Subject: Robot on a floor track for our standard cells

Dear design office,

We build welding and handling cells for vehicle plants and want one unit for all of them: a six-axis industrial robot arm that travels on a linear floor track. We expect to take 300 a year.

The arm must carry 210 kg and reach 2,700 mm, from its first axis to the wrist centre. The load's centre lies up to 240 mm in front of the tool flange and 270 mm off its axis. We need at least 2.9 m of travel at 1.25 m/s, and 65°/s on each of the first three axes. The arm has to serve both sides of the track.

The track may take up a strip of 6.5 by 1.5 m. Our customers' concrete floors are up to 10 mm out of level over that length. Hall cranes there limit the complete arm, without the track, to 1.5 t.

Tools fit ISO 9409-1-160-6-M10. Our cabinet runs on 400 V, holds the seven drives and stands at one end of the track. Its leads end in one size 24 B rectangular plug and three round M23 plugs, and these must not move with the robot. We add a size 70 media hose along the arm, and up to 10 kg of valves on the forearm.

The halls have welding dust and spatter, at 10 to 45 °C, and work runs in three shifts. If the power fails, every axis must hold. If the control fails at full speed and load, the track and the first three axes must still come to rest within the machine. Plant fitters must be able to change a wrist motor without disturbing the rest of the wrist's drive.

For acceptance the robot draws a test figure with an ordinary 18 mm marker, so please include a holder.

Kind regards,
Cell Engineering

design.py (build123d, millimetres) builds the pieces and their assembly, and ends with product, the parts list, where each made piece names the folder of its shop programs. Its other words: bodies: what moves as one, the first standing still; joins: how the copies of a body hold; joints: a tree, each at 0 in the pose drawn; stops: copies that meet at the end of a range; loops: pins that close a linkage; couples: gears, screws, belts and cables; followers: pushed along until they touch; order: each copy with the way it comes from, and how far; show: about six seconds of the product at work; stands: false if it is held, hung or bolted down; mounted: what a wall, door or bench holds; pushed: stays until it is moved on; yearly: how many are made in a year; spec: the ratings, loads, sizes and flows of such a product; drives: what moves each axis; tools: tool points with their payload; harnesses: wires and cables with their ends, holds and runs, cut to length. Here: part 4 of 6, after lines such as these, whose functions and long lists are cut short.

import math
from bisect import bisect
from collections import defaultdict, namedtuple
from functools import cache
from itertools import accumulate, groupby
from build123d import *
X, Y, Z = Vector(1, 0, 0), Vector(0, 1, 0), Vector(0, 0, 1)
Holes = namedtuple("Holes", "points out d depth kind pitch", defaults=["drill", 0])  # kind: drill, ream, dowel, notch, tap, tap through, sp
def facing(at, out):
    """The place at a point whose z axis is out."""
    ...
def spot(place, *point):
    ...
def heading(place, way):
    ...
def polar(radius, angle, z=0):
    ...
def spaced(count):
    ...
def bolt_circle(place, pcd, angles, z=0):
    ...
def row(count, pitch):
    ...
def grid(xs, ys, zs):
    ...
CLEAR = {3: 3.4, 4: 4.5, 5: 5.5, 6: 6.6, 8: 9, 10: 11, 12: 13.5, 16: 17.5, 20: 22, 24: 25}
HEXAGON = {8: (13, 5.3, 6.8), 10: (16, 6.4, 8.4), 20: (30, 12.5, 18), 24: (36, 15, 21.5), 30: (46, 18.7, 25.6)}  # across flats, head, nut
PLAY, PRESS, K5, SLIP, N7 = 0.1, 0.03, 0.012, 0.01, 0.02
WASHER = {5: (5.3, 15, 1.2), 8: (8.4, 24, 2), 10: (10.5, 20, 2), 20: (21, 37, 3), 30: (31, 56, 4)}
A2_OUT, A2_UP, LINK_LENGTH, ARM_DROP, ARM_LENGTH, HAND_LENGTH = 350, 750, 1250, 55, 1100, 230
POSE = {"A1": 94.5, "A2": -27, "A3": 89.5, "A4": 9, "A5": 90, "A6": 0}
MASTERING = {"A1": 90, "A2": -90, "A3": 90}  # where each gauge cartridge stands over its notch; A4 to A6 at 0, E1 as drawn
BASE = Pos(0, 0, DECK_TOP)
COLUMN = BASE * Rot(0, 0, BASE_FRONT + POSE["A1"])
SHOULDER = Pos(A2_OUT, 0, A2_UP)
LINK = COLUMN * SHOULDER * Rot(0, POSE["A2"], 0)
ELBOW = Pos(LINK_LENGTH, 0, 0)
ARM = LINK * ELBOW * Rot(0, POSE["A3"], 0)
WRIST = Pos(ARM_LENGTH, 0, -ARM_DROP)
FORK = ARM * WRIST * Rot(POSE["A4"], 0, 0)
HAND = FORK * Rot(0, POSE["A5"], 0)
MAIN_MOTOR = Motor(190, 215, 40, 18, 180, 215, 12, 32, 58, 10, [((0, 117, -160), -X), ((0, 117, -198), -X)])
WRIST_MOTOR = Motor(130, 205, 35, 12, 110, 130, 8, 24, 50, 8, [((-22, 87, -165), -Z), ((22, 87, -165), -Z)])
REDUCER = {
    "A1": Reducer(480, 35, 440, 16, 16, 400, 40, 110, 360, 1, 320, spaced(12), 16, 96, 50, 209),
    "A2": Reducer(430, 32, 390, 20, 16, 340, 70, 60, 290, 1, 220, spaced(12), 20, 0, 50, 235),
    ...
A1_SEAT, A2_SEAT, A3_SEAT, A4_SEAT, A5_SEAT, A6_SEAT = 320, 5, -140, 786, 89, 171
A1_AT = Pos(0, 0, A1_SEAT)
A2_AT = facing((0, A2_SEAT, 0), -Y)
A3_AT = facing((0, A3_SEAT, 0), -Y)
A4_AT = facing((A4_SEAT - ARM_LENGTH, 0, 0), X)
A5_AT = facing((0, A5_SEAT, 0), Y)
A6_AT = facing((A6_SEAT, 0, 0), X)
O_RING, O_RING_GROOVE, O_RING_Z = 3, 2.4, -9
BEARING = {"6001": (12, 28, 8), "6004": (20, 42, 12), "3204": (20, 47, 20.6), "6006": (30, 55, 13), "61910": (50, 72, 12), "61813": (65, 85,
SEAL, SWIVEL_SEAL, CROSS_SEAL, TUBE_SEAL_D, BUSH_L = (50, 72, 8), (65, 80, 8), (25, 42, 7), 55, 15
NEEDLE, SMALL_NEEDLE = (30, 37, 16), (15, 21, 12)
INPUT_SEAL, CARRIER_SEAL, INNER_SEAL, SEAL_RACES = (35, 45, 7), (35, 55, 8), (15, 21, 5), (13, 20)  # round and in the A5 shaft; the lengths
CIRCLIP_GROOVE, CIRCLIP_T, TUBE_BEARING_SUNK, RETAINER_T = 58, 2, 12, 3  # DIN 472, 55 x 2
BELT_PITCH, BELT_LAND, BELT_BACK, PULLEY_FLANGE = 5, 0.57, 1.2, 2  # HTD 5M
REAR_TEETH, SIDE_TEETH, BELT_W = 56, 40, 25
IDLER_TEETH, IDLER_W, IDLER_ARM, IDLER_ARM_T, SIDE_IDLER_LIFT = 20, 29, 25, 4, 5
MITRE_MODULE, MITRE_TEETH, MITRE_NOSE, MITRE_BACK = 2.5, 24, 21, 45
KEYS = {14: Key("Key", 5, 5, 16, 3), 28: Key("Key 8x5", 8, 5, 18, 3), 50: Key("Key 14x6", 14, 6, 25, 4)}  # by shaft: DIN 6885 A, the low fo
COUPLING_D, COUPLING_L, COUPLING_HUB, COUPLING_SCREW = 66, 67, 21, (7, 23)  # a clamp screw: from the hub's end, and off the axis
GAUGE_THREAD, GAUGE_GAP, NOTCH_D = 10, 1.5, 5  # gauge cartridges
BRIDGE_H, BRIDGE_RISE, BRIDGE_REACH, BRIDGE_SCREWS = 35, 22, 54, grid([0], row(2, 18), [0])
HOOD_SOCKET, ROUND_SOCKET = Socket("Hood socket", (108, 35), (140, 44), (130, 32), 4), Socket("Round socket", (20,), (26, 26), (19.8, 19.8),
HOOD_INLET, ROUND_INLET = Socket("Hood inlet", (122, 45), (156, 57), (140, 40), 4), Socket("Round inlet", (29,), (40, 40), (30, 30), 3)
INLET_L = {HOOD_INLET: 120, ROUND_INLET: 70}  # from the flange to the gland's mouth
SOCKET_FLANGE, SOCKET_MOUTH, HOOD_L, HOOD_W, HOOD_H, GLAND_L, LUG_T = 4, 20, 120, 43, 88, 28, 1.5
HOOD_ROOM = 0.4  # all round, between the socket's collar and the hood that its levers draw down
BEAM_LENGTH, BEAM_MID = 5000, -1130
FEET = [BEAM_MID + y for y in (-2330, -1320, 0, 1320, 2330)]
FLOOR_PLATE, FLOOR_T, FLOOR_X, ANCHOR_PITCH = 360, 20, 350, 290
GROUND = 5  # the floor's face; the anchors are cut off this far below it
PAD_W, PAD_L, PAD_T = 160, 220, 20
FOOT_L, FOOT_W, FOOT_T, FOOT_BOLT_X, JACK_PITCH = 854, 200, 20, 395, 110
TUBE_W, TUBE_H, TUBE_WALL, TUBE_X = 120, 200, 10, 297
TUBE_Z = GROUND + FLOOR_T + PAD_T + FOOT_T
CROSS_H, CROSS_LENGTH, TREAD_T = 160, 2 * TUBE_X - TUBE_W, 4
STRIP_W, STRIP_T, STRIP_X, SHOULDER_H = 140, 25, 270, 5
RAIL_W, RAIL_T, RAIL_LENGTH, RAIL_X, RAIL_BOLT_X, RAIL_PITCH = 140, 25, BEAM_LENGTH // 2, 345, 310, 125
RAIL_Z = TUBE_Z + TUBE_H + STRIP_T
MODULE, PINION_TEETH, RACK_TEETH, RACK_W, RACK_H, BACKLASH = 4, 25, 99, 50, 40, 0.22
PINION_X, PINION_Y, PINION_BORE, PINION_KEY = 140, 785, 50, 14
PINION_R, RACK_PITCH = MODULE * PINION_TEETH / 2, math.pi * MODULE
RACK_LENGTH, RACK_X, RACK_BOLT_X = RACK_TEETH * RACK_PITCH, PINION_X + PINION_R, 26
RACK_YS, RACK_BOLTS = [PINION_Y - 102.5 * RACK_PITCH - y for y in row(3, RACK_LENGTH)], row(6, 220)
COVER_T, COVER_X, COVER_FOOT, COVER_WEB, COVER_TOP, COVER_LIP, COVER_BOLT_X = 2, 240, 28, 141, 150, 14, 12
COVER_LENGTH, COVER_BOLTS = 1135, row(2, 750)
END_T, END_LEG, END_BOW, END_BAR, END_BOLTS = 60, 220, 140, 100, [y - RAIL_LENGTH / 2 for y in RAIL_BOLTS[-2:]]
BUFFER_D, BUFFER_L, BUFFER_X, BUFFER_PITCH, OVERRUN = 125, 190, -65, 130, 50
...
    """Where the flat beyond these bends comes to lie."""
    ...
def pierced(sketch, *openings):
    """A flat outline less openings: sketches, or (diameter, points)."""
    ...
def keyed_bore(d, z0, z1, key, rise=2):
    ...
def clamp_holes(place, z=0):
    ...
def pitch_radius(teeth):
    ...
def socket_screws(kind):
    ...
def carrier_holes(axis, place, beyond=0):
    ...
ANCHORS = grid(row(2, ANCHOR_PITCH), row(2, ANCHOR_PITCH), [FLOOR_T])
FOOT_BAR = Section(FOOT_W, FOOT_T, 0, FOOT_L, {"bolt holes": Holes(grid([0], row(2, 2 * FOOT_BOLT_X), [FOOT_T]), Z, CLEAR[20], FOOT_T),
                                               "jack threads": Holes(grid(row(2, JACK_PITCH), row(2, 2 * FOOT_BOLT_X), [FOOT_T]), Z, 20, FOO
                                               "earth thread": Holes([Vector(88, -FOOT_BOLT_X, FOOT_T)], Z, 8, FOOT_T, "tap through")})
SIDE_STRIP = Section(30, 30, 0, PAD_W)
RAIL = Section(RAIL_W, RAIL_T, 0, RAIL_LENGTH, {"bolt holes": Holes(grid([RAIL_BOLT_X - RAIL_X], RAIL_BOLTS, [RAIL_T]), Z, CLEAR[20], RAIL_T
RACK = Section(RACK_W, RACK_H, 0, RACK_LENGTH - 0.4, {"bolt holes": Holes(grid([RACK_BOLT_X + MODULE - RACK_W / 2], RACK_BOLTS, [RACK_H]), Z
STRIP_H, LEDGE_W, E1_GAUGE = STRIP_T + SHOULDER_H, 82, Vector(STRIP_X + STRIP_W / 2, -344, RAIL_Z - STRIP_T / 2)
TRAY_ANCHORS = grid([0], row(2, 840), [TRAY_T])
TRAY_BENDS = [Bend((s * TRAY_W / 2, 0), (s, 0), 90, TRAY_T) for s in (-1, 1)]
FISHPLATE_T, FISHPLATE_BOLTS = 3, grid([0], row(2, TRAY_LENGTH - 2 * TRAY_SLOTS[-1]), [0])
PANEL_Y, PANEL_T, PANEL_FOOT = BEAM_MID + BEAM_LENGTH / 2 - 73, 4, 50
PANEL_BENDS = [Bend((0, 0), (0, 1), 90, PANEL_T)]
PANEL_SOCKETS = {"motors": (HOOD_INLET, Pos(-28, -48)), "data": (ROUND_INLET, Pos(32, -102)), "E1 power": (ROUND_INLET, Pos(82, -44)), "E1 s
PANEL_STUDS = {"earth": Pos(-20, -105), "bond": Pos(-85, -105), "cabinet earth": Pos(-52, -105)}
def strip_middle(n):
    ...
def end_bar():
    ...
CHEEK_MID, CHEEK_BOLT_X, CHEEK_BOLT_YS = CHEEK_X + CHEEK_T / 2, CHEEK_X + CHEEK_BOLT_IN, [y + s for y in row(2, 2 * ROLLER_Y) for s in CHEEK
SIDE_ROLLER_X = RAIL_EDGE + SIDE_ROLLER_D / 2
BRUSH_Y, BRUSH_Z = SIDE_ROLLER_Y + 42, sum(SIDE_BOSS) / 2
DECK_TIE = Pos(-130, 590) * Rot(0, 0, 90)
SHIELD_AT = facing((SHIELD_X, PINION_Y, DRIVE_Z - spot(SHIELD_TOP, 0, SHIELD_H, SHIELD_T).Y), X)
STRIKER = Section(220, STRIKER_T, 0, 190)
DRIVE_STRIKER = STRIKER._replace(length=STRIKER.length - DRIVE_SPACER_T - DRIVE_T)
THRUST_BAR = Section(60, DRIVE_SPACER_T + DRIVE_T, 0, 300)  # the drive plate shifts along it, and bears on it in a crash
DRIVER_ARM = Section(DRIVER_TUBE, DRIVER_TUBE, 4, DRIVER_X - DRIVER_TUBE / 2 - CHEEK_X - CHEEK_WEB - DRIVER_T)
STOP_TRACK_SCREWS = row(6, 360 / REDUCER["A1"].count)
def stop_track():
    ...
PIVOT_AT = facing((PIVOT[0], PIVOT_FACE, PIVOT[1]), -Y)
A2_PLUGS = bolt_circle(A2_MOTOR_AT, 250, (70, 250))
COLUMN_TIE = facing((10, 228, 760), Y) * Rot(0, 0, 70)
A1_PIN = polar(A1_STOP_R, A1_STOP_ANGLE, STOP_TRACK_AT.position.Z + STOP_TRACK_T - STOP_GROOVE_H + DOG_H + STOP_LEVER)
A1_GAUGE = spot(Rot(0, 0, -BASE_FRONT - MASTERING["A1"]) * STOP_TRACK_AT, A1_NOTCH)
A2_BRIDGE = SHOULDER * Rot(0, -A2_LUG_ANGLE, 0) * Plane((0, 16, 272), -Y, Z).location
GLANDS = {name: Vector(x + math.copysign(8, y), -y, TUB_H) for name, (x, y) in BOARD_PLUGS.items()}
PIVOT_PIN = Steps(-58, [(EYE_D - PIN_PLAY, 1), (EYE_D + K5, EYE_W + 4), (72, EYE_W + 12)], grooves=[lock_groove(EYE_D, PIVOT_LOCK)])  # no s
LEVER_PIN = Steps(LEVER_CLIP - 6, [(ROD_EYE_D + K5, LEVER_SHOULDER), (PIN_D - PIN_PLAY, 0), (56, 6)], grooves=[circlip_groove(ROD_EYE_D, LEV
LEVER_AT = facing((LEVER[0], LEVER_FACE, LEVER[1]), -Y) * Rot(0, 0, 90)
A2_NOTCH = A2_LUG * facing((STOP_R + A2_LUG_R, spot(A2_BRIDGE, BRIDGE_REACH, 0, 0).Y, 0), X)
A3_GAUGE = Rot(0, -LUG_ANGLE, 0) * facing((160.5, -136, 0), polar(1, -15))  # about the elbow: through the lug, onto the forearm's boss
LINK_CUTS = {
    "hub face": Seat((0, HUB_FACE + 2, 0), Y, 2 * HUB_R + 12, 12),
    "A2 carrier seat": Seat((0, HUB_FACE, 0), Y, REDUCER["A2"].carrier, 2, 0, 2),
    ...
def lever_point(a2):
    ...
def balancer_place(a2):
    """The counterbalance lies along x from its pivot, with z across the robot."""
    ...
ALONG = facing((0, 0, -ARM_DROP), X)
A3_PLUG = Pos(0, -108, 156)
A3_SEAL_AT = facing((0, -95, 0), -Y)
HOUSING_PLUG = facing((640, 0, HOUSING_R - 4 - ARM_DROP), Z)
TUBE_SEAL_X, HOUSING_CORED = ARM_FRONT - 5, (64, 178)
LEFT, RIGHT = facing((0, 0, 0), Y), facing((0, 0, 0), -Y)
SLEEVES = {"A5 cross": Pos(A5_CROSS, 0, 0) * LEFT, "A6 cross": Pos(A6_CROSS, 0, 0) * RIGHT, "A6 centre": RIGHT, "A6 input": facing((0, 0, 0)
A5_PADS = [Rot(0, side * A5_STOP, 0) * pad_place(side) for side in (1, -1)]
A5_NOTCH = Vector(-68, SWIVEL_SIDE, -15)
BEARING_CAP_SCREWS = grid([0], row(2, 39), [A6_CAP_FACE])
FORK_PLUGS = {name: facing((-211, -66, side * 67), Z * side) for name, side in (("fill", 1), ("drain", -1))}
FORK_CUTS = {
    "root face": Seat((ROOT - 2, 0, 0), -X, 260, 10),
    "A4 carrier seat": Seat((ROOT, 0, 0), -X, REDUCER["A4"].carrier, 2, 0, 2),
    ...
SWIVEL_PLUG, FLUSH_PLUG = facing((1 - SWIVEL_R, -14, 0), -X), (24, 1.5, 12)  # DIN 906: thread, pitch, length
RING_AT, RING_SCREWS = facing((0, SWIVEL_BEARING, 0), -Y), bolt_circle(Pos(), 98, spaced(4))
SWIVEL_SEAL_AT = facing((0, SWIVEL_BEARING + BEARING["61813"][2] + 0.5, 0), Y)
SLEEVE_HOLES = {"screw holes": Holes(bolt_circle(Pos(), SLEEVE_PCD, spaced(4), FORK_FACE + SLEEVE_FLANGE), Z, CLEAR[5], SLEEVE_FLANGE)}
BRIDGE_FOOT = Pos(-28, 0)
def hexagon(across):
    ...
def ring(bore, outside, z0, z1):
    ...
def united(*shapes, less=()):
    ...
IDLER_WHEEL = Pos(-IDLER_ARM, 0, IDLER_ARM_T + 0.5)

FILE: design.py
def make_belt(teeth, centres):
    r = pitch_radius(teeth) - BELT_LAND
    spots = [polar(r - 0.5, 90 - k * 360 / teeth) for k in range(teeth // 2)] + [Vector(-x, 0.5 - r) for x in range(0, centres, BELT_PITCH)]
    with BuildPart() as part:
        with BuildSketch(Plane.XY.offset(PULLEY_FLANGE)):
            add(pear(-centres, r + BELT_LAND + BELT_BACK, r + BELT_LAND + BELT_BACK))
            add(pear(-centres, r, r), mode=Mode.SUBTRACT)
            with Locations(*spots, *[-p - X * centres for p in spots]):
                Circle(1.5)
        extrude(amount=BELT_W)
    return part.part


def make_mitre_gear(bore):
    """The cone's apex is the origin. The gaps stand a quarter pitch off the key, so that two like gears mesh."""
    m, r = MITRE_MODULE, MITRE_MODULE * MITRE_TEETH / 2
    cone, toe = r * math.sqrt(2), 0.72
    involute = lambda radius: math.tan(math.acos(min(cone * math.cos(math.radians(20)) / radius, 1))) - math.acos(min(cone * math.cos(math.radians(20)) / radius, 1))
    flank = [(h, (cone + h) * ((math.pi * m / 4 + 0.08) / cone + involute(cone + h) - involute(cone))) for h in (-1.25 * m, -0.7 * m, 0, 0.55 * m, 1.15 * m)]
    gap = lambda f: outline([(f * h, f * s * w) for s in (1, -1) for h, w in flank[::s]])
    cutter = tapered([(f * cone, gap(f)) for f in (0.62, 1.05)], Rot(0, 45, 0))
    on_cone = lambda f, h: (f * (r + h / math.sqrt(2)), f * (r - h / math.sqrt(2)))
    heel, nose = on_cone(1, -2.2 * m), on_cone(toe, -1.6 * m)
    with BuildPart() as part:
        add(spun([(0, nose[1]), nose, on_cone(toe, m), on_cone(1, m), heel, (20, heel[1]), (20, MITRE_BACK), (0, MITRE_BACK)]))
        remove(*[Rot(0, 0, (k + 0.25) * 360 / MITRE_TEETH) * cutter for k in range(MITRE_TEETH)])
        keyed_bore(bore, 0, MITRE_BACK, KEYS[bore].width)
    return part.part


def make_coupling():
    """Two slit clamp hubs and the steel bellows between them, which takes 0.2 of offset and 1.5 of length."""
    r, far, (inset, offset) = COUPLING_D / 2, COUPLING_L - COUPLING_HUB, COUPLING_SCREW
    folds = [(r - (7, 1)[k % 2], COUPLING_HUB + k * (far - COUPLING_HUB) / 10) for k in range(11)]
    with BuildPart() as part:
        add(spun([(0, 0), (r, 0), (r, COUPLING_HUB), *folds, (r, far), (r, COUPLING_L), (0, COUPLING_L)]))
        remove(rod(COUPLING_D - 16, COUPLING_HUB, far), rod(SMALL_NEEDLE[0], far, COUPLING_L))
        keyed_bore(WRIST_MOTOR.shaft - 0.02, 0, COUPLING_HUB, WRIST_MOTOR.key, 3)
        for z in (inset, COUPLING_L - inset):
            remove(block(-0.75, 0.75, 0, r, z - inset, z + inset), rod(13, 14, r, facing((0, offset, z), X)), prism(hexagon(6), 9, 14, facing((0, offset, z), X)))
    return part.part


def make_roller_stud(d, width, collar, shank, grip, thread, length):
    return united(rod(d / 2, -collar - width, 0), rod(d / 2 + 8, -collar - width + 6, -collar - 6), rod(shank - 0.02, 0, grip - 1), rod(thread - 0.02, 0, length))


def make_roller_ring(d, width, collar):
    return united(ring(d / 2 + PLAY, d, -collar - width, -collar), less=[rod(d / 2 + 8 + PLAY, -collar - width + 6 - PLAY, -collar - 6 + PLAY)])


def make_brush():
    return united(prism(outline([(-75, RAIL_Z + RAIL_T - BRUSH_Z), (22, RAIL_Z + RAIL_T - BRUSH_Z), (22, 18, 4), (-75, 18, 4)]), 0, 20), less=[rod(CLEAR[8], 0, 20)])


GEARBOX_INPUT = facing((-GEARBOX / 2 - GEARBOX_NECK, 0, GEARBOX_AXIS), X)
GEARBOX_THREADS = Holes(bolt_circle(GEARBOX_INPUT, MAIN_MOTOR.pcd, spaced(4)), -X, MAIN_MOTOR.screw, 22, "tap through")
PINION_DROP, END_WASHER_T = RAIL_Z + 2 - DRIVE_Z - DRIVE_T, 5
PINION_THREAD = Holes([Z * (PINION_DROP + 1)], -Z, 16, 38, "tap")  # DIN 332 DS


def make_gearbox():
    feet = grid(GEARBOX_BOLTS, GEARBOX_BOLTS, [20])
    with BuildPart() as part:
        add(prism(oblong(GEARBOX, GEARBOX), 0, GEARBOX_H - 8))
        add([rod(GEARBOX - 24, 0, GEARBOX_H), rod(GEARBOX_NOSE, PINION_DROP + RACK_H + 18, 0)])
        add([prism(oblong(190, 190), 0, 22, GEARBOX_INPUT), rod(136, 0, GEARBOX_NECK, GEARBOX_INPUT), prism(oblong(140, 136), GEARBOX_NECK - 28, GEARBOX_NECK, GEARBOX_INPUT)])
        remove(*[prism(oblong(50, 50, 0, (p.X, p.Y)), 20, GEARBOX_H - 28) for p in feet])
        machine({"feet": Holes(feet, Z, CLEAR[16], 20), "key ways": Holes(feet, Z, 26, GEARBOX_H, "spot"), "threads": GEARBOX_THREADS})
        machine({f"flank threads {side}": Holes(grid(row(2, 110), [side * GEARBOX / 2], (28, 138)), Y * side, 12, 20, "tap") for side in (1, -1)})
        remove(rod(MAIN_MOTOR.pilot, 0, 5, GEARBOX_INPUT), rod(56 + PLAY, 0, 180, GEARBOX_INPUT), rod(70 + PLAY, 100 - PLAY, 120 + PLAY, GEARBOX_INPUT))
        remove(rod(64 + PLAY, PINION_DROP, 140), rod(84 + PLAY, 20 - PLAY, 40 + PLAY))
    return part.part


def make_gearbox_input():
    with BuildPart() as part:
        add([rod(56, 6, GEARBOX / 2 + GEARBOX_NECK - 33), rod(70, 100, 120)])
        keyed_bore(MAIN_MOTOR.shaft, 0, MAIN_MOTOR.shaft_length + 2, MAIN_MOTOR.key, 3)
    return part.part


def make_gearbox_output():
    top = PINION_DROP + RACK_H
    key = block(PINION_BORE / 4, PINION_BORE / 2 + 3.5, -PINION_KEY / 2, PINION_KEY / 2, PINION_DROP + 2, top - 2)
    return finished(united(rod(PINION_BORE, PINION_DROP + 1, top), rod(64, top, 139), rod(84, 20, 40), key), {"centre thread": PINION_THREAD})


def make_buffer(d, height, stud, length):
    return spun([(0, -length), (stud / 2, -length), (stud / 2, 0), (d / 2, 0), (d / 2, height, d / 8), (0, height)])


def make_stop_pin(pin):
    r, end = (pin.spigot - PLAY) / 2, 0.5 - pin.socket
    spigot = spun([(0, end), (r - 1, end), (r, end + 1), (r, 0), (0, 0)])
    return united(make_buffer(pin.d, pin.height, pin.stud, pin.socket + pin.thread), spigot, less=[prism(hexagon(10), pin.height - 10, pin.height)])


def eye_bearing(bore, width, play=0):
    """What turns in an eye of the counterbalance: the inner ring and its rollers."""
    return [rod(1.3 * bore + play, -width / 2, width / 2), rod(1.45 * bore + play, -width / 3 - play, width / 3 + play)]


def make_eye_bearing(bore, width):
    return united(*eye_bearing(bore, width), less=[rod(bore, -width, width)])


PIVOT_BEARING, ROD_BEARING = (EYE_D, EYE_W + 4), (ROD_EYE_D, ROD_EYE_W + 2)
LEVER_POINT, BALANCER_AT = lever_point(POSE["A2"]), balancer_place(POSE["A2"])
BALANCER_LENGTH = (LEVER_POINT - PIVOT_POINT).length
DIAL_AT, DIAL_D = Pos(436, 4, 81), 50


def make_balancer_cylinder():
    along, above = facing((0, 0, 0), X), facing((0, VESSEL_UP, 0), X)
    with BuildPart() as part:
        add(spun([(0, -EYE_W / 2), (60, -EYE_W / 2, 10), (60, EYE_W / 2, 10), (0, EYE_W / 2)]))
        add(rod(BARREL_D - 8, 0, BARREL_END, along))
        add(prism(pear(-VESSEL_UP, BARREL_D / 2, BARREL_D / 2 + 2), 405, BARREL_END, along * Rot(0, 0, 180)))
        add(rod(PISTON_D + 12, 0, GLAND_END, along))
        add([spun([(0, x), (VESSEL_D / 2, x, 52), (VESSEL_D / 2, x + 146, 52), (0, x + 146)], above) for x in (116, 256)])
        add([rod(40, 390, 410, above), prism(oblong(150, 60, 0, (260, 70)), -20, 20)])
        add(prism(outline([(102, 14), (112, 78, 20), (400, 78, 30), (440, 44), (436, 40), (398, 73, 26), (118, 73, 16), (124, 14)]), -45, 45, Pos(0, VESSEL_UP)))
        add([rod(58, -81, 3, DIAL_AT), prism(hexagon(24), 0, 72, Pos(436, 76)), prism(hexagon(24), 0, 72, Pos(436, 130))])
        remove(*eye_bearing(*PIVOT_BEARING, PLAY), rod(PISTON_D + PLAY, 64, GLAND_END, along), rod(DIAL_D, 0, 1.5, DIAL_AT), rod(DIAL_D - 3, 0, 3, DIAL_AT))
    return part.part


def make_balancer_dial():
    """The pressure gauge's face, with its ticks and its hand."""
    ticks = [Rot(0, 0, 90 + a) * block(18, 23, -0.4, 0.4, 1.2, 2) for a in row(9, 34)]
    return united(rod(DIAL_D, 0, 1.5), prism(pear(-17, 0.5, 2.5), 1, 2.5, Rot(0, 0, 200)), less=ticks)


def make_balancer_rod():
    end = BALANCER_LENGTH
    ribs = [(PISTON_D / 2 - (1, 8)[k % 2], end - 300 + 10 * k) for k in range(22)]
    return united(spun([(0, end - 475), (PISTON_D / 2, end - 475), (PISTON_D / 2, end - 305), *ribs, (18, end - 80), (18, end - 30), (0, end - 30)], facing((0, 0, 0), X)),
                  rod(84, -ROD_EYE_W / 2, ROD_EYE_W / 2, Pos(end, 0)), less=[Pos(end, 0) * room for room in eye_bearing(*ROD_BEARING, PLAY)])


def make_flush_plug():
    d, _, length = FLUSH_PLUG
    return united(spun([(0, -length), (d / 2, -length), (d / 2, -1), (d / 2 - 1, 0), (0, 0)]), less=[prism(hexagon(d / 2), -length / 2, 1)])


def make_hose_holder():
    hoop = facing((0, 0, HOLDER_UP), X)
    with BuildPart() as part:
        add(spun([(0, -HOLDER_W / 2), (HOLDER_D / 2 - 8, -HOLDER_W / 2, 8), (HOLDER_D / 2, 0, 40), (HOLDER_D / 2 - 8, HOLDER_W / 2, 8), (0, HOLDER_W / 2)], hoop))
        add([prism(oblong(HOLDER_PITCH + 24, 64, 10), 0, HOLDER_FOOT), prism(oblong(44, 56, 6), 0, 30), prism(oblong(34, HOLDER_D + 22, 8), HOLDER_UP - HOLDER_EAR, HOLDER_UP + HOLDER_EAR)])
        remove(rod(84, -HOLDER_W, HOLDER_W, hoop), Pos(0, 0, HOLDER_UP) * Solid.make_sphere(47))
        machine({"screw holes": Holes(grid(row(2, HOLDER_PITCH), [0], [HOLDER_FOOT]), Z, CLEAR[8], HOLDER_FOOT), "ear threads": HOLDER_THREADS})
        remove(prism(pierced(oblong(2 * HOLDER_W, 2 * HOLDER_D), oblong(31, HOLDER_D + 19, 7), oblong(HOLDER_W - 3, HOLDER_D - 16, 7)), HOLDER_UP - 0.5, HOLDER_UP + 0.5))  # the seam
    return part.part


def make_holder_ball():
    return united(Pos(0, 0, HOLDER_UP) * Solid.make_sphere(46.95), less=[rod(72, -HOLDER_W, HOLDER_W, facing((0, 0, HOLDER_UP), X))])


def make_hose_clamp(bore):
    with BuildPart() as part:
        add(prism(oblong(CLAMP_W, CLAMP_L, 6), 0, CLAMP_H))
        remove(rod(bore, -CLAMP_L, CLAMP_L, facing((0, 0, CLAMP_H / 2), Y)))
        machine({"screw holes": Holes(clamp_holes(Pos(), CLAMP_H), Z, CLEAR[8], CLAMP_H)})
    return part.part


TIE_MOUNT_H = 12


def make_glide_strip():
    holes = grid([0], row(2, GLIDE_PITCH), [GLIDE_FLOOR])
    return finished(prism(oblong(30, GLIDE_LENGTH), 0, CHAIN_FOOT - 1), {"holes": Holes(holes, Z, CLEAR[8], GLIDE_FLOOR), "counterbores": Holes(holes, Z, 22, CHAIN_FOOT, "spot")})


def make_tie_mount():
    return united(prism(oblong(22, 22, 3), 0, TIE_MOUNT_H), rod(8, -12, 0), less=[block(-12, 12, -5, 5, TIE_MOUNT_H - 7, TIE_MOUNT_H - 3)])


def make_screw_plug(d):
    return united(rod(d, -12, 0), rod(d + 6, 0, 5), less=[prism(hexagon(d / 2), -3, 5)])


def make_standoff():
    return united(prism(hexagon(5.5), 0, BOARD_LIFT), rod(3, -LID_T, 0), less=[rod(3, 3, BOARD_LIFT)])


def make_marker():
    return spun([(0, 0), ((PEN_D - PLAY) / 2, 0), ((PEN_D - PLAY) / 2, PEN_LENGTH - 25), (4, PEN_LENGTH - 12), (1, PEN_LENGTH), (0, PEN_LENGTH)])


def socket_barrel(kind, play):
    sizes = [size - play for size in kind.cut]
    return prism(oblong(*sizes, 2), -SOCKET_MOUTH, SOCKET_MOUTH) if kind == HOOD_SOCKET else rod(*sizes, -SOCKET_MOUTH, SOCKET_MOUTH)


def make_socket(kind):
    levers = [prism(oblong(18, 3, 0, (x, y)), -36, -1) for x in row(2, 70) for y in row(2, HOOD_W + 3)] * (kind == HOOD_SOCKET)
    housing = united(socket_barrel(kind, 0.4), prism(oblong(*kind.flange, 3), -SOCKET_FLANGE, 0), *levers)
    return finished(housing, {"screw holes": Holes(socket_screws(kind), Z, CLEAR[kind.screw], SOCKET_FLANGE)})


def make_hood_inlet():
    kind, end = HOOD_INLET, INLET_L[HOOD_INLET]
    with BuildPart() as part:
        add([prism(oblong(*kind.flange, 3), -SOCKET_FLANGE, 0), prism(oblong(HOOD_L, HOOD_W, 6), -12, end - GLAND_L), socket_barrel(HOOD_SOCKET, 0.4)])
        add([prism(oblong(18, 3, 0, (x, y)), -36, -1) for x in row(2, 70) for y in row(2, HOOD_W + 3)])
        add([prism(hexagon(41), end - GLAND_L, end - 16, Rot(0, 0, 30)), rod(40, 0, end)])
        remove(prism(oblong(102, 29, 2), -SOCKET_MOUTH, -8))
        machine({"screw holes": Holes(socket_screws(kind), Z, CLEAR[kind.screw], SOCKET_FLANGE)})
    return part.part


def make_round_inlet():
    kind, end = ROUND_INLET, INLET_L[ROUND_INLET]
    with BuildPart() as part:
        add([prism(oblong(*kind.flange, 3), -SOCKET_FLANGE, 0), rod(23, -SOCKET_MOUTH, 0), rod(28, 0, end - 16), prism(hexagon(24), end - 16, end - 6), rod(22, 0, end)])
        remove(rod(19, -SOCKET_MOUTH, -8))
        machine({"screw holes": Holes(socket_screws(kind), Z, CLEAR[kind.screw], SOCKET_FLANGE)})
    return part.part


HOOD_GLAND = facing((HOOD_L / 2, 0, 28 - HOOD_H), X)


def make_hood(gland):
    return united(prism(oblong(HOOD_L, HOOD_W, 6), -HOOD_H, -12), prism(hexagon(41), -1, 12, gland), rod(40, 0, GLAND_L, gland), less=[socket_barrel(HOOD_SOCKET, -HOOD_ROOM)])


def chain_pins():
    """(y, z) of the chain's joints, from the floor to the carriage."""
    bend = [polar(CHAIN_R, -90 - k * CHAIN_TURN) + (CHAIN_BEND, CHAIN_LOW + CHAIN_R) for k in range(CHAIN_BEND_LINKS)]
    return [Vector(CHAIN_START - k * CHAIN_PITCH, CHAIN_LOW) for k in range(CHAIN_LOWER)] + bend + [Vector(CHAIN_BEND + k * CHAIN_PITCH, CHAIN_HIGH) for k in range(CHAIN_UPPER + 1)]


def bent(pin, laid=0):
    """The chain's angle at a pin, once so many more links have been laid down."""
    first = CHAIN_LOWER + laid
    return CHAIN_TURN * max(0, min(pin + 0.5, first + CHAIN_BEND_LINKS) - max(pin - 0.5, first))


def chain_cheeks(x, toward, pinned):
    """The two side plates at a joint: the outer ones with eyes, or the inner ones with pins."""
    r, edge, plates = CHAIN_H / 2, CHAIN_W / 2, []
    z0, z1 = (edge - 2 * CHAIN_WALL, edge - CHAIN_WALL - 0.2) if pinned else (edge - CHAIN_WALL, edge)
    for side in (Pos(x, 0), Pos(x, 0) * Rot(180, 0, 0)):
        plate = [rod(CHAIN_H, z0, z1), block(*sorted((0, toward)), -r, r, z0, z1), block(*sorted((math.copysign(r + 1, toward), toward)), -r, r, edge - 2 * CHAIN_WALL, edge)]
        plates.append(side * (united(*plate, rod(23.8, z0, edge)) if pinned else united(*plate, less=[rod(24, 0, edge)])))
    return plates


def chain_bar(x0, x1, y):
    return block(x0, x1, y, y + CHAIN_WALL, 2 * CHAIN_WALL - CHAIN_W / 2, CHAIN_W / 2 - 2 * CHAIN_WALL)


def make_chain_link():
    middle = CHAIN_PITCH / 2
    return united(*chain_cheeks(0, middle, False), *chain_cheeks(CHAIN_PITCH, -middle, True), *[chain_bar(middle - 16, middle + 16, y) for y in (-CHAIN_H / 2, CHAIN_H / 2 - CHAIN_WALL)])


def make_chain_bracket(pinned):
    end = COMB_Y + 15
    return united(*chain_cheeks(0, end, pinned), chain_bar(50, end, -CHAIN_H / 2), chain_bar(COMB_Y - 30, COMB_Y - 14, -COMB_DROP - CHAIN_WALL),
                  *[block(COMB_Y - 16, end, -COMB_DROP - CHAIN_WALL, -COMB_DROP, z - 5, z + 5) for z in row(5, 36)],
                  less=[rod(CLEAR[8], 0, CHAIN_H, facing((CHAIN_BOLT_Y, 0, z), -Y)) for z in CHAIN_BOLTS])


# ================================================================ assembly, step by step
# Screws are class 10.9, tightened by torque with thread locker.
# Screws in or on aluminium engage 2 d or more and are tightened to 16 kN (M8), 30 kN (M10) and 40 kN (M12): at most 50 MPa of shear in the thread, where T6 yields at 105.
# The A2, A3 and A4 reducers and the mitre gears in fork and swivel body run in oil; the other reducers come sealed and filled.
# The rack and the trailing stop are greased by hand.
PLACES, BODIES, JOINS, JOINTS, COUPLES, SCREWS = defaultdict(list), defaultdict(list), [], [], [], {}
BENCHES = [[]]  # the order, and the groups that are being built aside


def copy(piece, body, place):
    PLACES[piece].append(place)
    BODIES[body].append(f"{piece}-{len(PLACES[piece])}")
    return BODIES[body][-1]


def step(names, way, travel):
    BENCHES[-1].append({"put": names, "from": [round(v, 6) for v in way], "travel": travel})
    return names


def put(piece, body, places, way=Z, travel=80):
    """Copies of a piece, each coming from way in its own coordinates."""
    sides = groupby(places if isinstance(places, list) else [places], lambda p: [round(v, 6) for v in heading(p, way)])
    return [name for side, same in sides for name in step([copy(piece, body, p) for p in same], side, travel)]


def unit(parts, place, way=Z, travel=80):
    return step([copy(piece, body, place * (more[0] if more else Pos())) for piece, body, *more in parts], heading(place, way), travel)


def by_way_of(*moves):
    """The last step's way in, from its place outward."""
    BENCHES[-1][-1] = {"put": BENCHES[-1][-1]["put"], "path": [list(move) for move in moves]}


def aside():
    BENCHES.append([])


def bring(group, way, travel):
    steps = BENCHES.pop()
    BENCHES[-1].append({"group": group, "steps": steps})
    step(["@" + group], way, travel)


def join(names, others, how):
    JOINS.extend([a, b, how] for a in names for b in others)
    return names

def screws(d, length, body, frame, points, out=Z, lift=0, travel=0):
    name = f"Screw M{d}x{length}"
    SCREWS[name] = (d, length)
    return put(name, body, [frame * facing(p + out * lift, out) for p in points], Z, travel or length + 2)


def button_screws(d, length, body, frame, points, lift=0):
    return put(f"Button screw M{d}x{length}", body, [frame * Pos(p + Z * lift) for p in points], Z, length + 2)


def washers(body, frame, points, out):
    """Hardened, under the M10 heads that bear on aluminium: 130 MPa at 30 kN."""
    return put("Washer M10", body, [frame * facing(p, out) for p in points], Z, 12)


def gauge(body, place, length):
    """place: the notch, as this link sees it at the mastering position. The cartridge is set to depth and locked."""
    put(f"Gauge cartridge {length}", body, place * Pos(0, 0, GAUGE_GAP), Z, length + 2)


def bridge(body, place):
    put("Gauge bridge", body, place * BRIDGE_FOOT.inverse(), Z, 40)
    screws(6, 45, body, place, BRIDGE_SCREWS, Z, BRIDGE_H)


def hinge(name, on, place, moves=None, **more):
    JOINTS.append({"name": name, "type": "hinge", "on": on, "moves": moves or name, "at": list(place.position), "axis": list(heading(place, Z)), **more})


def couple(follows, drive, between, **more):
    COUPLES.append({"follows": follows, "drive": drive, "between": between, **more})


def bearing(size, place, way, housing, shaft):
    """housing, shaft: (copy, body); a ring that slips on or in has no copy."""
    outer, inner = unit([(f"Bearing {size} outer ring", housing[1]), (f"Bearing {size} inner ring", shaft[1])], place, way, 200)
    JOINS.extend([ring, seat, "press"] for ring, seat in ((outer, housing[0]), (inner, shaft[0])) if seat)


def key(body, place, d, z):
    return put(KEYS[d].piece, body, place * Pos(d / 2 - KEYS[d].depth, 0, z) * Rot(0, 90, 0), Z, 5)


def o_ring(piece, body, place):
    BENCHES[-1].append({"put": [copy(piece, body, place)], "in_place": "opened"})  # stretched or folded into its groove


def reducer(axis, place, fixed, moving, length, drive, turn=Pos(), spin=Pos(), later=()):
    r = REDUCER[axis]
    aside()
    unit([(f"{axis} reducer case", fixed), (f"{axis} reducer carrier", moving, turn), (f"{axis} reducer input", drive, spin)], place)
    o_ring(f"{axis} O-ring", fixed, place * Pos(0, 0, O_RING_Z))
    if axis == "A4":
        o_ring("Input O-ring", drive, place * Pos(0, 0, INPUT_O_RING - A4_SEAT))
    bring(f"{axis} reducer", heading(place, Z), 300)
    screws(r.screw, length, fixed, place, bolt_circle(Pos(), r.pcd, [a for a in spaced(r.count) if a not in later], r.flange))
    couple(drive, axis, [f"{axis} reducer input-1", f"{axis} reducer carrier-1"], ratio=r.ratio, unit=True)


MOTORS = {}


def motor(axis, kind, place, on, rotor=None, spin=0):
    m, rotor = (MAIN_MOTOR if kind == "Main" else WRIST_MOTOR), rotor or f"{axis} rotor"
    MOTORS[axis] = (unit([(f"{kind} motor stator", on), (f"{kind} motor rotor", rotor, Rot(0, 0, spin))], place, -Z, 560 if axis == "A1" else 180), m, place)
    screws(m.screw, 50 if axis == "A3" else 35 if kind == "Main" else 30, on, place, bolt_circle(Pos(), m.pcd, spaced(4)), -Z, m.flange)
    hinge(rotor, "fork" if axis == "A6" else on, place)


def clamp(body, place, length=80, piece="Hose clamp", side=None):
    """side: the way from which it and its screws are brought in under the column."""
    name, = put(piece, body, place, Z, 40)
    if side:
        by_way_of(heading(place, Z * 40), side)
    last = screws(8, length, body, place, clamp_holes(Pos(), CLAMP_H))[-1]
    if side:
        by_way_of(heading(place, Z * (length + 2)), side)
    return {"by": name, "at": list(spot(place, 0, 0, CLAMP_H / 2)), "along": list(heading(place, Y)), "after": last}


def holder(body, place, length):
    unit([("Hose holder", body), ("Holder ball", body)], place)
    screws(8, length, body, place, grid(row(2, HOLDER_PITCH), [0], [HOLDER_FOOT]))
    button_screws(6, 25, body, place, HOLDER_THREADS.points)


def belt(piece, body, place, follows, drive, between):
    name = copy(piece, body, place)
    BENCHES[-1].append({"put": [name], "in_place": "wound"})  # endless: hooked over the flanged pulley and slid onto the plain one
    couple(follows, drive, between, belt=name)


def tensioner(name, on, place, belt_piece, drive, pulley, spacer, lift, screw):
    if lift:
        put(spacer, on, place, Z, 140)
    _, wheel = unit([("Tensioner arm", on), ("Tensioner wheel", name, IDLER_WHEEL)], place * Pos(0, 0, lift), Z, 140)
    screws(8, screw, on, place, [Z * (lift + IDLER_ARM_T)])
    hinge(name, on, place * IDLER_WHEEL)
    couple(name, drive, [wheel, *pulley], belt=f"{belt_piece}-{len(PLACES[belt_piece]) + 1}")


SOCKETS = {}


def fit_panel(prefix, body, frame, t, sockets, studs, side=Pos()):
    """Sockets, and earth studs whose lug lies between two nuts. side: turns the sockets to the panel's other face."""
    for name, (kind, place) in sockets.items():
        seat = frame * place * side
        SOCKETS[f"{prefix} {name}"] = put(kind.piece, body, seat, -Z, INLET_L.get(kind, SOCKET_MOUTH) + 10)[0], seat
        screws(kind.screw, 10, body, seat, socket_screws(kind), -Z, SOCKET_FLANGE, 60)
    for name, place in studs.items():
        SOCKETS[f"{prefix} {name}"] = screws(8, 25, body, frame * place, [Z * t])[0], frame * place * Pos(0, 0, -HEXAGON[8][2]) * Rot(180, 0, 0)
        for z in (0, HEXAGON[8][2] + LUG_T):
            put("Nut M8", body, frame * place * Rot(180, 0, 0) * Pos(0, 0, z), Z, 30)


SIDES = [Pos(), Rot(0, 0, 180)]
BEAM = [Pos(0, BEAM_MID) * side for side in SIDES]
UPRIGHT = Rot(90, 0, 0)

# ---- track: the beam is MAG welded; each foot is levelled on two jack screws, here at their lowest, and then bolted down
aside()
feet = put("Foot bar", "track", [Pos(0, y, TUBE_Z - FOOT_T) * Rot(0, 0, 90) for y in FEET])
tubes = join(put("Beam tube", "track", [s * Pos(TUBE_X, 0, TUBE_Z) for s in BEAM]), feet, "weld")
join(put("Cross tube", "track", [Pos(0, y, TUBE_Z + 12) * Rot(0, 0, 90) for y in FEET], Z, 220), tubes, "weld")
for y in row(2, BEAM_LENGTH / 2):
    join(put("Tread sheet", "track", BEAM[0] * Pos(0, y, TUBE_Z + 12 + CROSS_H)), tubes, "weld")
for piece, side, tube in zip(("Rack seat", "Rail seat"), BEAM, tubes):
    for n, length in enumerate((" start", "", " end")):
        join(put(piece + length, "track", side * Pos(STRIP_X, 0, RAIL_Z - STRIP_T) * Pos(strip_middle(n))), [tube], "weld")
beam_steps = BENCHES.pop()
for x, y in ((s, y) for y in FEET for s in (1, -1)):
    plate = put("Floor plate", "track", Pos(x * FLOOR_X, y, GROUND) * SIDES[x < 0])
    join(put("Levelling pad", "track", Pos(x * FOOT_BOLT_X, y, GROUND + FLOOR_T)), plate, "weld")
    join(put("Side strip", "track", [Pos(x * FOOT_BOLT_X, y + s, GROUND + FLOOR_T) * Rot(0, 0, 90) for s in row(2, PAD_L + SIDE_STRIP.width + 24)]), plate, "weld")
put("Floor anchor", "track", [plate * Pos(p) for plate in PLACES["Floor plate"] for p in ANCHORS])
BENCHES.append(beam_steps)
bring("beam", Z, 100)
put("Bolt M20x50", "track", [Pos(p) for p in grid(row(2, 2 * FOOT_BOLT_X), FEET, [TUBE_Z])])
JACKS = [bar * Pos(p) for bar in PLACES["Foot bar"] for p in FOOT_BAR.features["jack threads"].points]
put("Jack nut", "track", JACKS)
put("Jack screw", "track", [jack * Pos(0, 0, 50 - FOOT_T) for jack in JACKS])
for y in row(2, RAIL_LENGTH):
    put("Rail", "track", [s * Pos(RAIL_X, y, RAIL_Z) for s in BEAM])
put("Bolt M20x45", "track", [rail * Pos(p) for rail in PLACES["Rail"] for p in RAIL.features["bolt holes"].points if abs(spot(rail, p).Y - BEAM_MID) < BEAM_LENGTH / 2 - END_LEG])
put("Rack", "track", [Pos(RACK_X + RACK_W / 2 - MODULE, y, RAIL_Z) for y in RACK_YS])
screws(12, 60, "track", Pos(), [spot(rack, p) for rack in PLACES["Rack"] for p in RACK.features["bolt holes"].points])
put("Rail cover", "track", [s * Pos(COVER_X, y, RAIL_Z + SHOULDER_H) for s in BEAM for y in row(4, COVER_LENGTH)], Z, 200)
screws(6, 12, "track", Pos(), [spot(cover, COVER_BOLT_X, y, COVER_T) for cover in PLACES["Rail cover"] for y in COVER_BOLTS])

# ---- carriage: built aside and rolled on from the end
aside()
deck_plate = put("Deck", "carriage", Pos(0, 0, DECK_Z))
join(put("Striker", "carriage", Pos(BUFFER_X, STRIKER_Y + STRIKER_T, DECK_Z - STRIKER.length / 2) * UPRIGHT, -Y), deck_plate, "weld")
join(put("Thrust bar", "carriage", Pos(60, DRIVE_START - THRUST_BAR.width / 2, DRIVE_Z) * Rot(0, 0, 90), -Z), deck_plate, "weld")
for piece, p in zip(("Locating pin", "Flat-sided pin"), BASE_PINS):
    join(put(piece, "carriage", BASE * Pos(p - Z * BASE_PIN_SUNK)), deck_plate, "press")
put("Drive spacer", "carriage", Pos(0, 0, DRIVE_Z + DRIVE_T), -Z)
plate = put("Drive plate", "carriage", Pos(0, 0, DRIVE_Z), -Z)
join(put("Drive striker", "carriage", Pos(BUFFER_X, DRIVE_END, DRIVE_Z - DRIVE_STRIKER.length / 2) * UPRIGHT, -Y), plate, "weld")
screws(16, 100, "carriage", BASE, [Vector(p) for p in DRIVE_BOLTS])
put("Pinion guard", "carriage", SHIELD_AT, -Y)
screws(6, 12, "carriage", Pos(), SHIELD_SCREWS, -Z, SHIELD_T)
put("Carriage cheek", "carriage", SIDES, -Z)
screws(20, 80, "carriage", BASE, grid(row(2, 2 * CHEEK_BOLT_X), CHEEK_BOLT_YS, [0]))
for side, rail in zip(SIDES, ("Rail-3", "Rail-2")):
    for end in (-1, 1):
        seats = [("Roller", side * facing((CHEEK_X, end * ROLLER_Y, z), X), "Nut M30", ROLLER_GRIP + WASHER[ROLLER_THREAD][2]) for z in ROLLER_Z]
        seats += [("Side roller", side * Pos(SIDE_ROLLER_X, end * SIDE_ROLLER_Y, SIDE_BOSS[0]), "Nut M24", SIDE_BOSS[1] - SIDE_BOSS[0])]
        for piece, place, nut, grip in seats:
            name = f"{piece.lower()} {len(PLACES[piece + ' ring']) + 1}"
            stud, wheel = unit([(piece + " stud", "carriage"), (piece + " ring", name)], place, -Z)
            if piece == "Roller":
                put("Washer M30", "carriage", place * Pos(0, 0, ROLLER_GRIP), Z, 40)
            put(nut, "carriage", place * Pos(0, 0, grip), Z, 30)
            hinge(name, "carriage", place)
            couple(name, "E1", [wheel, rail], friction=True)
        seat = Vector(CHEEK_MID, end * BRUSH_Y, BRUSH_Z)
        put("Rail brush", "carriage", side * facing(seat + Y * 10 * (end + 1), -Y), Z * -end)
        screws(8, 35, "carriage", side, [seat], Y * end, 20)
put("Cheek plate", "carriage", PLAQUE_AT)
button_screws(5, 12, "carriage", PLAQUE_AT, PLAQUE_SCREWS, PLAQUE_T)
gauge("carriage", SIDES[1] * facing(E1_GAUGE, X), 135)
bring("carriage", Y, 2100)
for side, x in zip(BEAM, (BUFFER_X, -BUFFER_X)):
    end = side * Pos(0, BEAM_LENGTH / 2, RAIL_Z + RAIL_T)
    put("End bar", "track", end)
    put("Washer M20", "track", [end * Pos(p) for p in end_bar().features["bolt holes"].points])
    screws(20, 110, "track", end, end_bar().features["bolt holes"].points, Z, WASHER[20][2])
    put("End buffer", "track", [end * facing((x + s, END_BOW, END_T / 2), -Y) for s in row(2, BUFFER_PITCH)], Z, 40)
GEARBOX_AT = Pos(PINION_X, PINION_Y, DRIVE_Z + DRIVE_T)
aside()
unit([("Gearbox housing", "carriage"), ("Gearbox output", "pinion"), ("Gearbox input", "E1 rotor", GEARBOX_INPUT)], GEARBOX_AT)
put("Pinion", "pinion", GEARBOX_AT * Pos(0, 0, PINION_DROP), -Z)
put("End washer", "pinion", GEARBOX_AT * Pos(0, 0, PINION_DROP - END_WASHER_T), -Z)
screws(16, 40, "pinion", GEARBOX_AT, [Z * PINION_DROP], -Z, END_WASHER_T)
motor("E1", "Main", GEARBOX_AT * GEARBOX_INPUT, "carriage")
bring("track drive", Z, 200)
screws(16, 40, "carriage", GEARBOX_AT, grid(GEARBOX_BOLTS, GEARBOX_BOLTS, [20]))
hinge("pinion", "carriage", GEARBOX_AT)
couple("pinion", "E1", ["Pinion-1", "Rack-1"], ratio=-math.degrees(1 / PINION_R))
couple("E1 rotor", "pinion", ["Gearbox input-1", "Gearbox output-1"], ratio=11, unit=True)

# ---- chain driver, tray and chain
DRIVER_AT = facing((CHEEK_X + CHEEK_WEB, DRIVER_Y, DRIVER_Z), X)
aside()
last = put("Driver flange", "carriage", DRIVER_AT)
last = join(put("Driver arm", "carriage", Pos(DRIVER_X - (DRIVER_TUBE + DRIVER_ARM.length) / 2, DRIVER_Y, DRIVER_Z - DRIVER_TUBE / 2) * Rot(0, 0, -90), Y), last, "weld")
last = join(put("Driver post", "carriage", Pos(DRIVER_X, DRIVER_Y + DRIVER_TUBE / 2, (DRIVER_TOP + DRIVER_LOW) / 2) * UPRIGHT, X), last, "weld")
join(put("Driver shelf", "carriage", Pos(0, 0, DRIVER_TOP)), last, "weld")
bring("chain driver", X, 100)
screws(12, 30, "carriage", DRIVER_AT, grid(DRIVER_BOLTS, [0], [DRIVER_T]))
trays = [put("Tray", "track", Pos(TRAY_X, BEAM_MID + y, GROUND)) for y in row(4, TRAY_LENGTH)]
join(put("Chain foot", "track", Pos(TRAY_X, CHAIN_START + CHAIN_BOLT_Y, GROUND + TRAY_T)), trays[1], "weld")
PANEL_AT = facing((TRAY_X, PANEL_Y, GROUND + TRAY_T + spot(fold(PANEL_BENDS, PANEL_T), 0, PANEL_FOOT, 0).Y), Y)
join(put("Floor panel", "track", PANEL_AT, -Y), trays[3], "weld")
put("Tray anchor", "track", [t * Pos(p) for t in PLACES["Tray"] for p in TRAY_ANCHORS], Z, 20)
for tray_at in PLACES["Tray"][:-1]:  # the fishplates also carry the earth from tray to tray
    wall = tray_at * fold(TRAY_BENDS[:1], TRAY_T) * Pos(-(TRAY_W + TRAY_H) / 2, TRAY_LENGTH / 2)
    put("Fishplate", "track", wall * Pos(0, 0, TRAY_T), -X)
    screws(10, 16, "track", wall, FISHPLATE_BOLTS, Z, TRAY_T + FISHPLATE_T)
    by_way_of(X * 120, Z * 80)
    put("Nut M10", "track", [wall * facing(p, -Z) for p in FISHPLATE_BOLTS], Z, 14)
put("Glide strip", "track", [t * Pos(x, s * GLIDE_PITCH / 2, TRAY_T) for t, s in zip(PLACES["Tray"], (1, -1)) for x in row(2, CHAIN_W - 20)])
put("Glide anchor", "track", [strip * Pos(0, y, GLIDE_FLOOR) for strip in PLACES["Glide strip"] for y in row(2, GLIDE_PITCH)], Z, 20)
PINS = [facing((TRAY_X, 0, 0), X) * Pos(p) for p in chain_pins()]
for piece, on, pin in (("Moving chain bracket", "carriage", PINS[-1]), ("Fixed chain bracket", "track", PINS[0])):
    put(piece, on, pin, Y)
    screws(8, 14, on, Pos(pin.position), grid(CHAIN_BOLTS, [CHAIN_BOLT_Y], [CHAIN_WALL - CHAIN_H / 2]), travel=80)
for k, (pin, a, b) in enumerate(zip(PINS, chain_pins(), chain_pins()[1:]), 1):
    BENCHES[-1].append({"put": [copy("Chain link", f"link {k}", pin * Rot(0, 0, math.degrees(math.atan2((b - a).Y, (b - a).X))))], "in_place": "opened"})
    hinge(f"link {k}", f"link {k - 1}" if k > 1 else "track", pin, **({"limp": True, "range": [-CHAIN_TURN - 1, CHAIN_TURN + 1]} if k > 1 else {"slack": True}))
put("Tie mount", "carriage", BASE * DECK_TIE)
fit_panel("floor", "track", PANEL_AT, PANEL_T, PANEL_SOCKETS, PANEL_STUDS, facing((0, 0, PANEL_T), -Z))
BEAM_EARTH = PLACES["Foot bar"][-1] * Pos(FOOT_BAR.features["earth thread"].points[0])
SOCKETS["beam earth"] = screws(8, 20, "track", BEAM_EARTH, [Z * LUG_T])[0], BEAM_EARTH

# ---- base and A1
TURN_A1 = BASE.inverse() * COLUMN
aside()
put("Base", "carriage", BASE)
reducer("A1", BASE * A1_AT, "carriage", "column", 60, "A1 rotor", TURN_A1, TURN_A1 * Rot(0, 0, -90), [STOP_TRACK_ANGLE + a for a in STOP_TRACK_SCREWS])
put("Stop track", "carriage", BASE * STOP_TRACK_AT)
screws(16, 80, "carriage", BASE * STOP_TRACK_AT, stop_track().features["counterbores"].points)
put("Trailing stop", "trailing stop", BASE * STOP_TRACK_AT * Pos(0, 0, STOP_TRACK_T - STOP_GROOVE_H))
put("Stop keeper", "carriage", BASE * STOP_TRACK_AT * Pos(0, 0, STOP_TRACK_T))
button_screws(6, 20, "carriage", PLACES["Stop keeper"][0], KEEPER_SCREWS, KEEPER_T)
hinge("trailing stop", "carriage", PLACES["Trailing stop"][0], range=[-DOG_TRAVEL, DOG_TRAVEL])
aside()
put("Column", "column", COLUMN)
put("Stop buffer", "column", COLUMN * facing(A1_PIN, -Z))
bring("column", Z, 150)
screws(16, 120, "column", COLUMN, carrier_holes("A1", A1_AT, -REDUCER["A1"].through), -Z)
bring("base", Z, 150)
for p in BASE_BOLTS:
    put("Bolt M24x80", "carriage", BASE * Pos(p))
    by_way_of(Z * 85, Vector(p.X, p.Y).normalized() * 120)
motor("A1", "Main", COLUMN * facing((0, 0, COLUMN_FOOT), -Z) * Rot(0, 0, 90), "column")
put("Tie mount", "column", COLUMN * COLUMN_TIE)
gauge("column", COLUMN * Pos(A1_GAUGE), 90)
TUB_AT = COLUMN * LID_AT * Pos(0, 0, TUB_FLANGE) * Rot(0, 180, 0)
LID_ON = COLUMN * LID_AT * Pos(0, 0, TUB_FLANGE + GASKET_GAP)
BOARD_AT = LID_ON * Rot(0, 180, 0) * Pos(0, 0, BOARD_LIFT)
aside()
put("Board box", "column", TUB_AT)
GLAND_HOLDS = {f"gland {name}": {"by": put("Cable gland", "column", TUB_AT * Pos(p))[0], "at": list(spot(TUB_AT, p + Z * 18)), "along": list(heading(TUB_AT, Z))} for name, p in GLANDS.items()}
bring("board box", heading(COLUMN, -Y), 110)

# ---- A2, upper arm and counterbalance
reducer("A2", COLUMN * SHOULDER * A2_AT, "column", "upper arm", 60, "A2 rotor", Rot(0, 0, -POSE["A2"]))
join(put("Shaft seal", "column", COLUMN * A2_MOTOR_AT * Pos(0, 0, 20 - SEAL[2]), -Z, 160), ["Column-1"], "press")
put("Oil plug", "column", [COLUMN * facing(p, Y) for p in A2_PLUGS])
motor("A2", "Main", COLUMN * A2_MOTOR_AT, "column")
put("Stop buffer", "column", [COLUMN * facing(p, -Y) for p in A2_BUFFERS])
put("Upper arm", "upper arm", LINK, -Y, 200)
screws(20, 70, "upper arm", LINK, LINK_CUTS["A2 carrier holes"].points, -Y)
bridge("column", COLUMN * A2_BRIDGE)
gauge("column", COLUMN * SHOULDER * Rot(0, MASTERING["A2"], 0) * A2_NOTCH, 45)
unit([("Balancer cylinder", "cylinder"), ("Balancer dial", "cylinder", DIAL_AT), ("Balancer rod", "rod"), ("Pivot pin bearing", "column"), ("Lever pin bearing", "upper arm", Pos(BALANCER_LENGTH, 0))],
     COLUMN * BALANCER_AT, -X, 900)
for piece, on, place, pin, z in (("Pivot pin", "column", COLUMN * PIVOT_AT, PIVOT_PIN, PIVOT_LOCK), ("Lever pin", "upper arm", LINK * LEVER_AT, LEVER_PIN, LEVER_LOCK)):
    join(put(piece, on, place, Z, 190), [piece + " bearing-1"], "press")
    put("Lock screw", on, place * facing((0, pin.grooves[-1][0] / 2, z), Y), Z, 45)
put("Shaft circlip 40", "upper arm", LINK * LEVER_AT * facing((0, 0, LEVER_CLIP), -Z))
by_way_of(heading(LINK, Y * 20), Z * 200)
hinge("cylinder", "column", COLUMN * BALANCER_AT)
JOINTS.append({"name": "rod", "type": "slide", "on": "cylinder", "moves": "rod", "at": list(spot(COLUMN, PIVOT_POINT)), "axis": list(heading(COLUMN * BALANCER_AT, X)), "range": [ROD_IN, ROD_IN + ROD_STROKE]})

# ---- forearm and A3
SHAFTS = ARM * ALONG
aside()
put("Forearm", "forearm", ARM)
join(put("Shaft seal", "forearm", ARM * A3_SEAL_AT), ["Forearm-1"], "press")  # keeps the reducer's oil out of the hollow arm
reducer("A3", ARM * A3_AT, "forearm", "upper arm", 65, "A3 rotor", Rot(0, 0, POSE["A3"]))
join(put("Shaft seal", "forearm", ARM * A3_MOTOR_AT * Pos(0, 0, 20 - SEAL[2]), -Z), ["Forearm-1"], "press")
put("Oil plug", "forearm", ARM * A3_PLUG)
motor("A3", "Main", ARM * A3_MOTOR_AT, "forearm")
put("Elbow buffer", "forearm", [ARM * facing(p, -Y) for p in A3_BUFFERS])
bring("forearm", heading(ARM, Y), 150)
screws(16, 65, "upper arm", LINK, LINK_CUTS["A3 carrier holes"].points, -Y)
gauge("upper arm", LINK * ELBOW * A3_GAUGE, 80)


def long_shaft(axis, bore=0):
    """Pushed into the wrist from the front. Its gear is pressed on while the shaft's free rear end stands on the anvil."""
    name = f"{axis} shaft"
    aside()
    shaft = put(name, name, SHAFTS)
    if axis == "A4":
        join(put("Needle bearing", name, SHAFTS * Pos(0, 0, A4_START), -Z), shaft, "press")
    if axis == "A5":
        join(put("Steady bush", name, SHAFTS * Pos(0, 0, STEADY_X), Z, 540), shaft, "glue")  # carries no load: it halves the A6 shaft's span, against whirling
        for z, way in zip(NEEDLES, (-Z, Z)):
            join(put("Small needle bearing", name, SHAFTS * Pos(0, 0, z), way), shaft, "press")
        join(put("Inner seal", name, SHAFTS * Pos(0, 0, A5_END - INNER_SEAL[2])), shaft, "press")
        join(put("Rear seal race", name, SHAFTS * Pos(0, 0, TUBE_BEARING - SEAL_RACES[0]), Z, 110), shaft, "press")
        # The gear's load stands still on the outer ring, so it slips into the carrier between a shoulder and a circlip: no press force passes through the reducer
        bearing("6006", SHAFTS * Pos(0, 0, TUBE_BEARING), Z, (None, "fork"), ("A5 shaft-1", "A5 shaft"))
        join(put("Front seal race", name, SHAFTS * Pos(0, 0, TUBE_BEARING + BEARING["6006"][2])), shaft, "press")
    join(key(name, SHAFTS, *LONG_KEYS[axis][0]), shaft, "press")
    bring(name, heading(SHAFTS, Z), 1100)
    if axis == "A5":
        put("Circlip", "fork", SHAFTS * Pos(0, 0, TUBE_BEARING + BEARING["6006"][2]))
        join(put("Carrier seal", "fork", SHAFTS * Pos(0, 0, ARM_LENGTH + ROOT - CARRIER_SEAL[2])), ["A4 reducer carrier-1"], "press")
    return bore and join(put(f"Mitre gear {bore}", name, SHAFTS * Pos(0, 0, A5_APEX if axis == "A5" else A6_APEX) * Rot(180, 0, 0), -Z, 100), shaft, "press")

# ---- wrist: built on the bench with its three shafts
aside()
put("Wrist housing", "forearm", ARM)
join(put("Tube seal", "forearm", SHAFTS * Pos(0, 0, TUBE_SEAL_X), -Z), ["Wrist housing-1"], "press")
put("Oil plug", "forearm", ARM * HOUSING_PLUG)
long_shaft("A4")
reducer("A4", ARM * WRIST * A4_AT, "forearm", "fork", 45, "A4 shaft", Rot(0, 0, POSE["A4"]))
join(put("Input seal", "A4 shaft", SHAFTS * Pos(0, 0, INPUT_FRONT - INPUT_SEAL[2])), ["A4 reducer input-1"], "press")  # with the O-ring it keeps the oil out of the hollow shafts
GEARS = {"A5 shaft": long_shaft("A5", 28)}
GEARS["A6 shaft"] = long_shaft("A6", SEAT_D)
join(put("A6 journal", "A6 shaft", SHAFTS), ["A6 shaft-1"], "press")
o_ring("Root O-ring", "fork", SHAFTS * Pos(0, 0, ARM_LENGTH + ROOT - O_RING_GROOVE + O_RING / 2))
put("Wrist fork", "fork", FORK, X, 200)
put("Port plug", "fork", [FORK * place for place in FORK_PLUGS.values()], Z, 30)
washers("fork", FORK, FORK_CUTS["root counterbores"].points, X)
screws(10, 100, "fork", FORK, FORK_CUTS["root counterbores"].points, X, WASHER[10][2])
FORK_LINE = FORK * SLEEVES["A6 input"]
bearing("6001", FORK_LINE * Pos(0, 0, A6_BEARING), Z, (None, "fork"), (None, "A6 shaft"))  # both rings are clamped: it locates the shaft and takes the gear's thrust
put("Washer M5", "A6 shaft", FORK_LINE * Pos(0, 0, BEARING_CAP.start))
screws(5, 12, "A6 shaft", FORK_LINE, [Z * BEARING_CAP.start], Z, WASHER[5][2])
aside()
put("Bearing cap", "fork", FORK_LINE)
o_ring("Cap O-ring", "fork", FORK_LINE * Pos(0, 0, CAP_O_RING))
bring("bearing cap", heading(FORK, X), 80)
screws(4, 10, "fork", FORK_LINE, BEARING_CAP_SCREWS, Z, RETAINER_T)
put("Stop pad", "fork", [FORK * place for place in A5_PADS], Z, 30)
PULLEYS, PULLEY_SEAT = {}, facing((0, 0, CROSS_END), -Z)  # they slip on over their keys, with the screws of their taper bushes outward: no force passes through a bearing


def cartridge(name, frame, on, spin=0):
    """A cross shaft with its bearings, sleeve and mitre gear."""
    seat = frame * SLEEVES[name]
    place = seat * Rot(0, 0, spin)
    aside()
    sleeve, shaft = put("Bearing sleeve", on, seat), put("Cross shaft", name, place, Z, 110)
    o_ring("Sleeve O-ring", on, seat * Pos(0, 0, SLEEVE_O_RING))
    for z, way in zip(CROSS_BEARINGS, (-Z, Z)):
        bearing("6004", place * Pos(0, 0, z), way, (sleeve[0], on), (shaft[0], name))
    join(put("Seal ring", name, place * Pos(0, 0, MITRE_BACK), -Z), shaft, "press")
    join(put("Cross seal", on, seat * facing((0, 0, CROSS_BEARINGS[0] - 1), -Z), Z), sleeve, "press")
    put("Spacer ring 20x4", name, place * Pos(0, 0, FORK_FACE + SLEEVE_FLANGE))
    for d, z in CROSS_KEYS:
        join(key(name, place, d, z), shaft, "press")
    GEARS[name] = join(put(f"Mitre gear {SEAT_D}", name, place, -Z), shaft, "press")
    bring(name, heading(place, Z), 170)
    button_screws(5, 16, on, seat, SLEEVE_HOLES["screw holes"].points)
    if on == "fork":
        PULLEYS[name] = join(put("Cross pulley" if "cross" in name else "Side pulley", name, place * PULLEY_SEAT, -Z), shaft, "clamp")
    hinge(name, "hand" if name == "A6 centre" else on, place)  # the shaft on A5's axis runs in the fork; the controller turns it with A5, so it counts from the hand


aside()
put("Swivel body", "hand", HAND)
put("Flush plug", "hand", HAND * SWIVEL_PLUG)
join(put("Swivel seal", "hand", HAND * SWIVEL_SEAL_AT, -Z), ["Swivel body-1"], "press")
bearing("61813", HAND * facing(RING_AT.position, Y), -Z, ("Swivel body-1", "hand"), (None, "fork"))
put("Bearing ring", "hand", HAND * RING_AT)
button_screws(5, 12, "hand", HAND * RING_AT, RING_SCREWS, RETAINER_T)
cartridge("A6 input", HAND, "hand")
reducer("A6", HAND * A6_AT, "hand", "flange", 35, "A6 input")
bring("swivel", heading(FORK, X), 250)
reducer("A5", FORK * A5_AT, "fork", "hand", 35, "A5 input", Rot(0, 0, POSE["A5"]))
screws(12, 60, "hand", HAND, carrier_holes("A5", A5_AT, -REDUCER["A5"].through), Y)
PULLEYS["A5 input"] = join(put("Side pulley", "A5 input", FORK * LEFT * PULLEY_SEAT, -Z), ["A5 reducer input-1"], "clamp")
hinge("A5 input", "fork", FORK * LEFT)
for name, spin in (("A5 cross", -POSE["A4"]), ("A6 cross", -POSE["A4"]), ("A6 centre", 0)):
    cartridge(name, FORK, "fork", spin)
for follows, drive in (("A5 shaft", "A5 cross"), ("A6 shaft", "A6 cross"), ("A6 centre", "A6 input")):
    couple(follows, drive, GEARS[follows] + GEARS[drive], ratio=-1 if drive == "A6 input" else 1)
gauge("fork", FORK * facing(A5_NOTCH, -Y), 45)
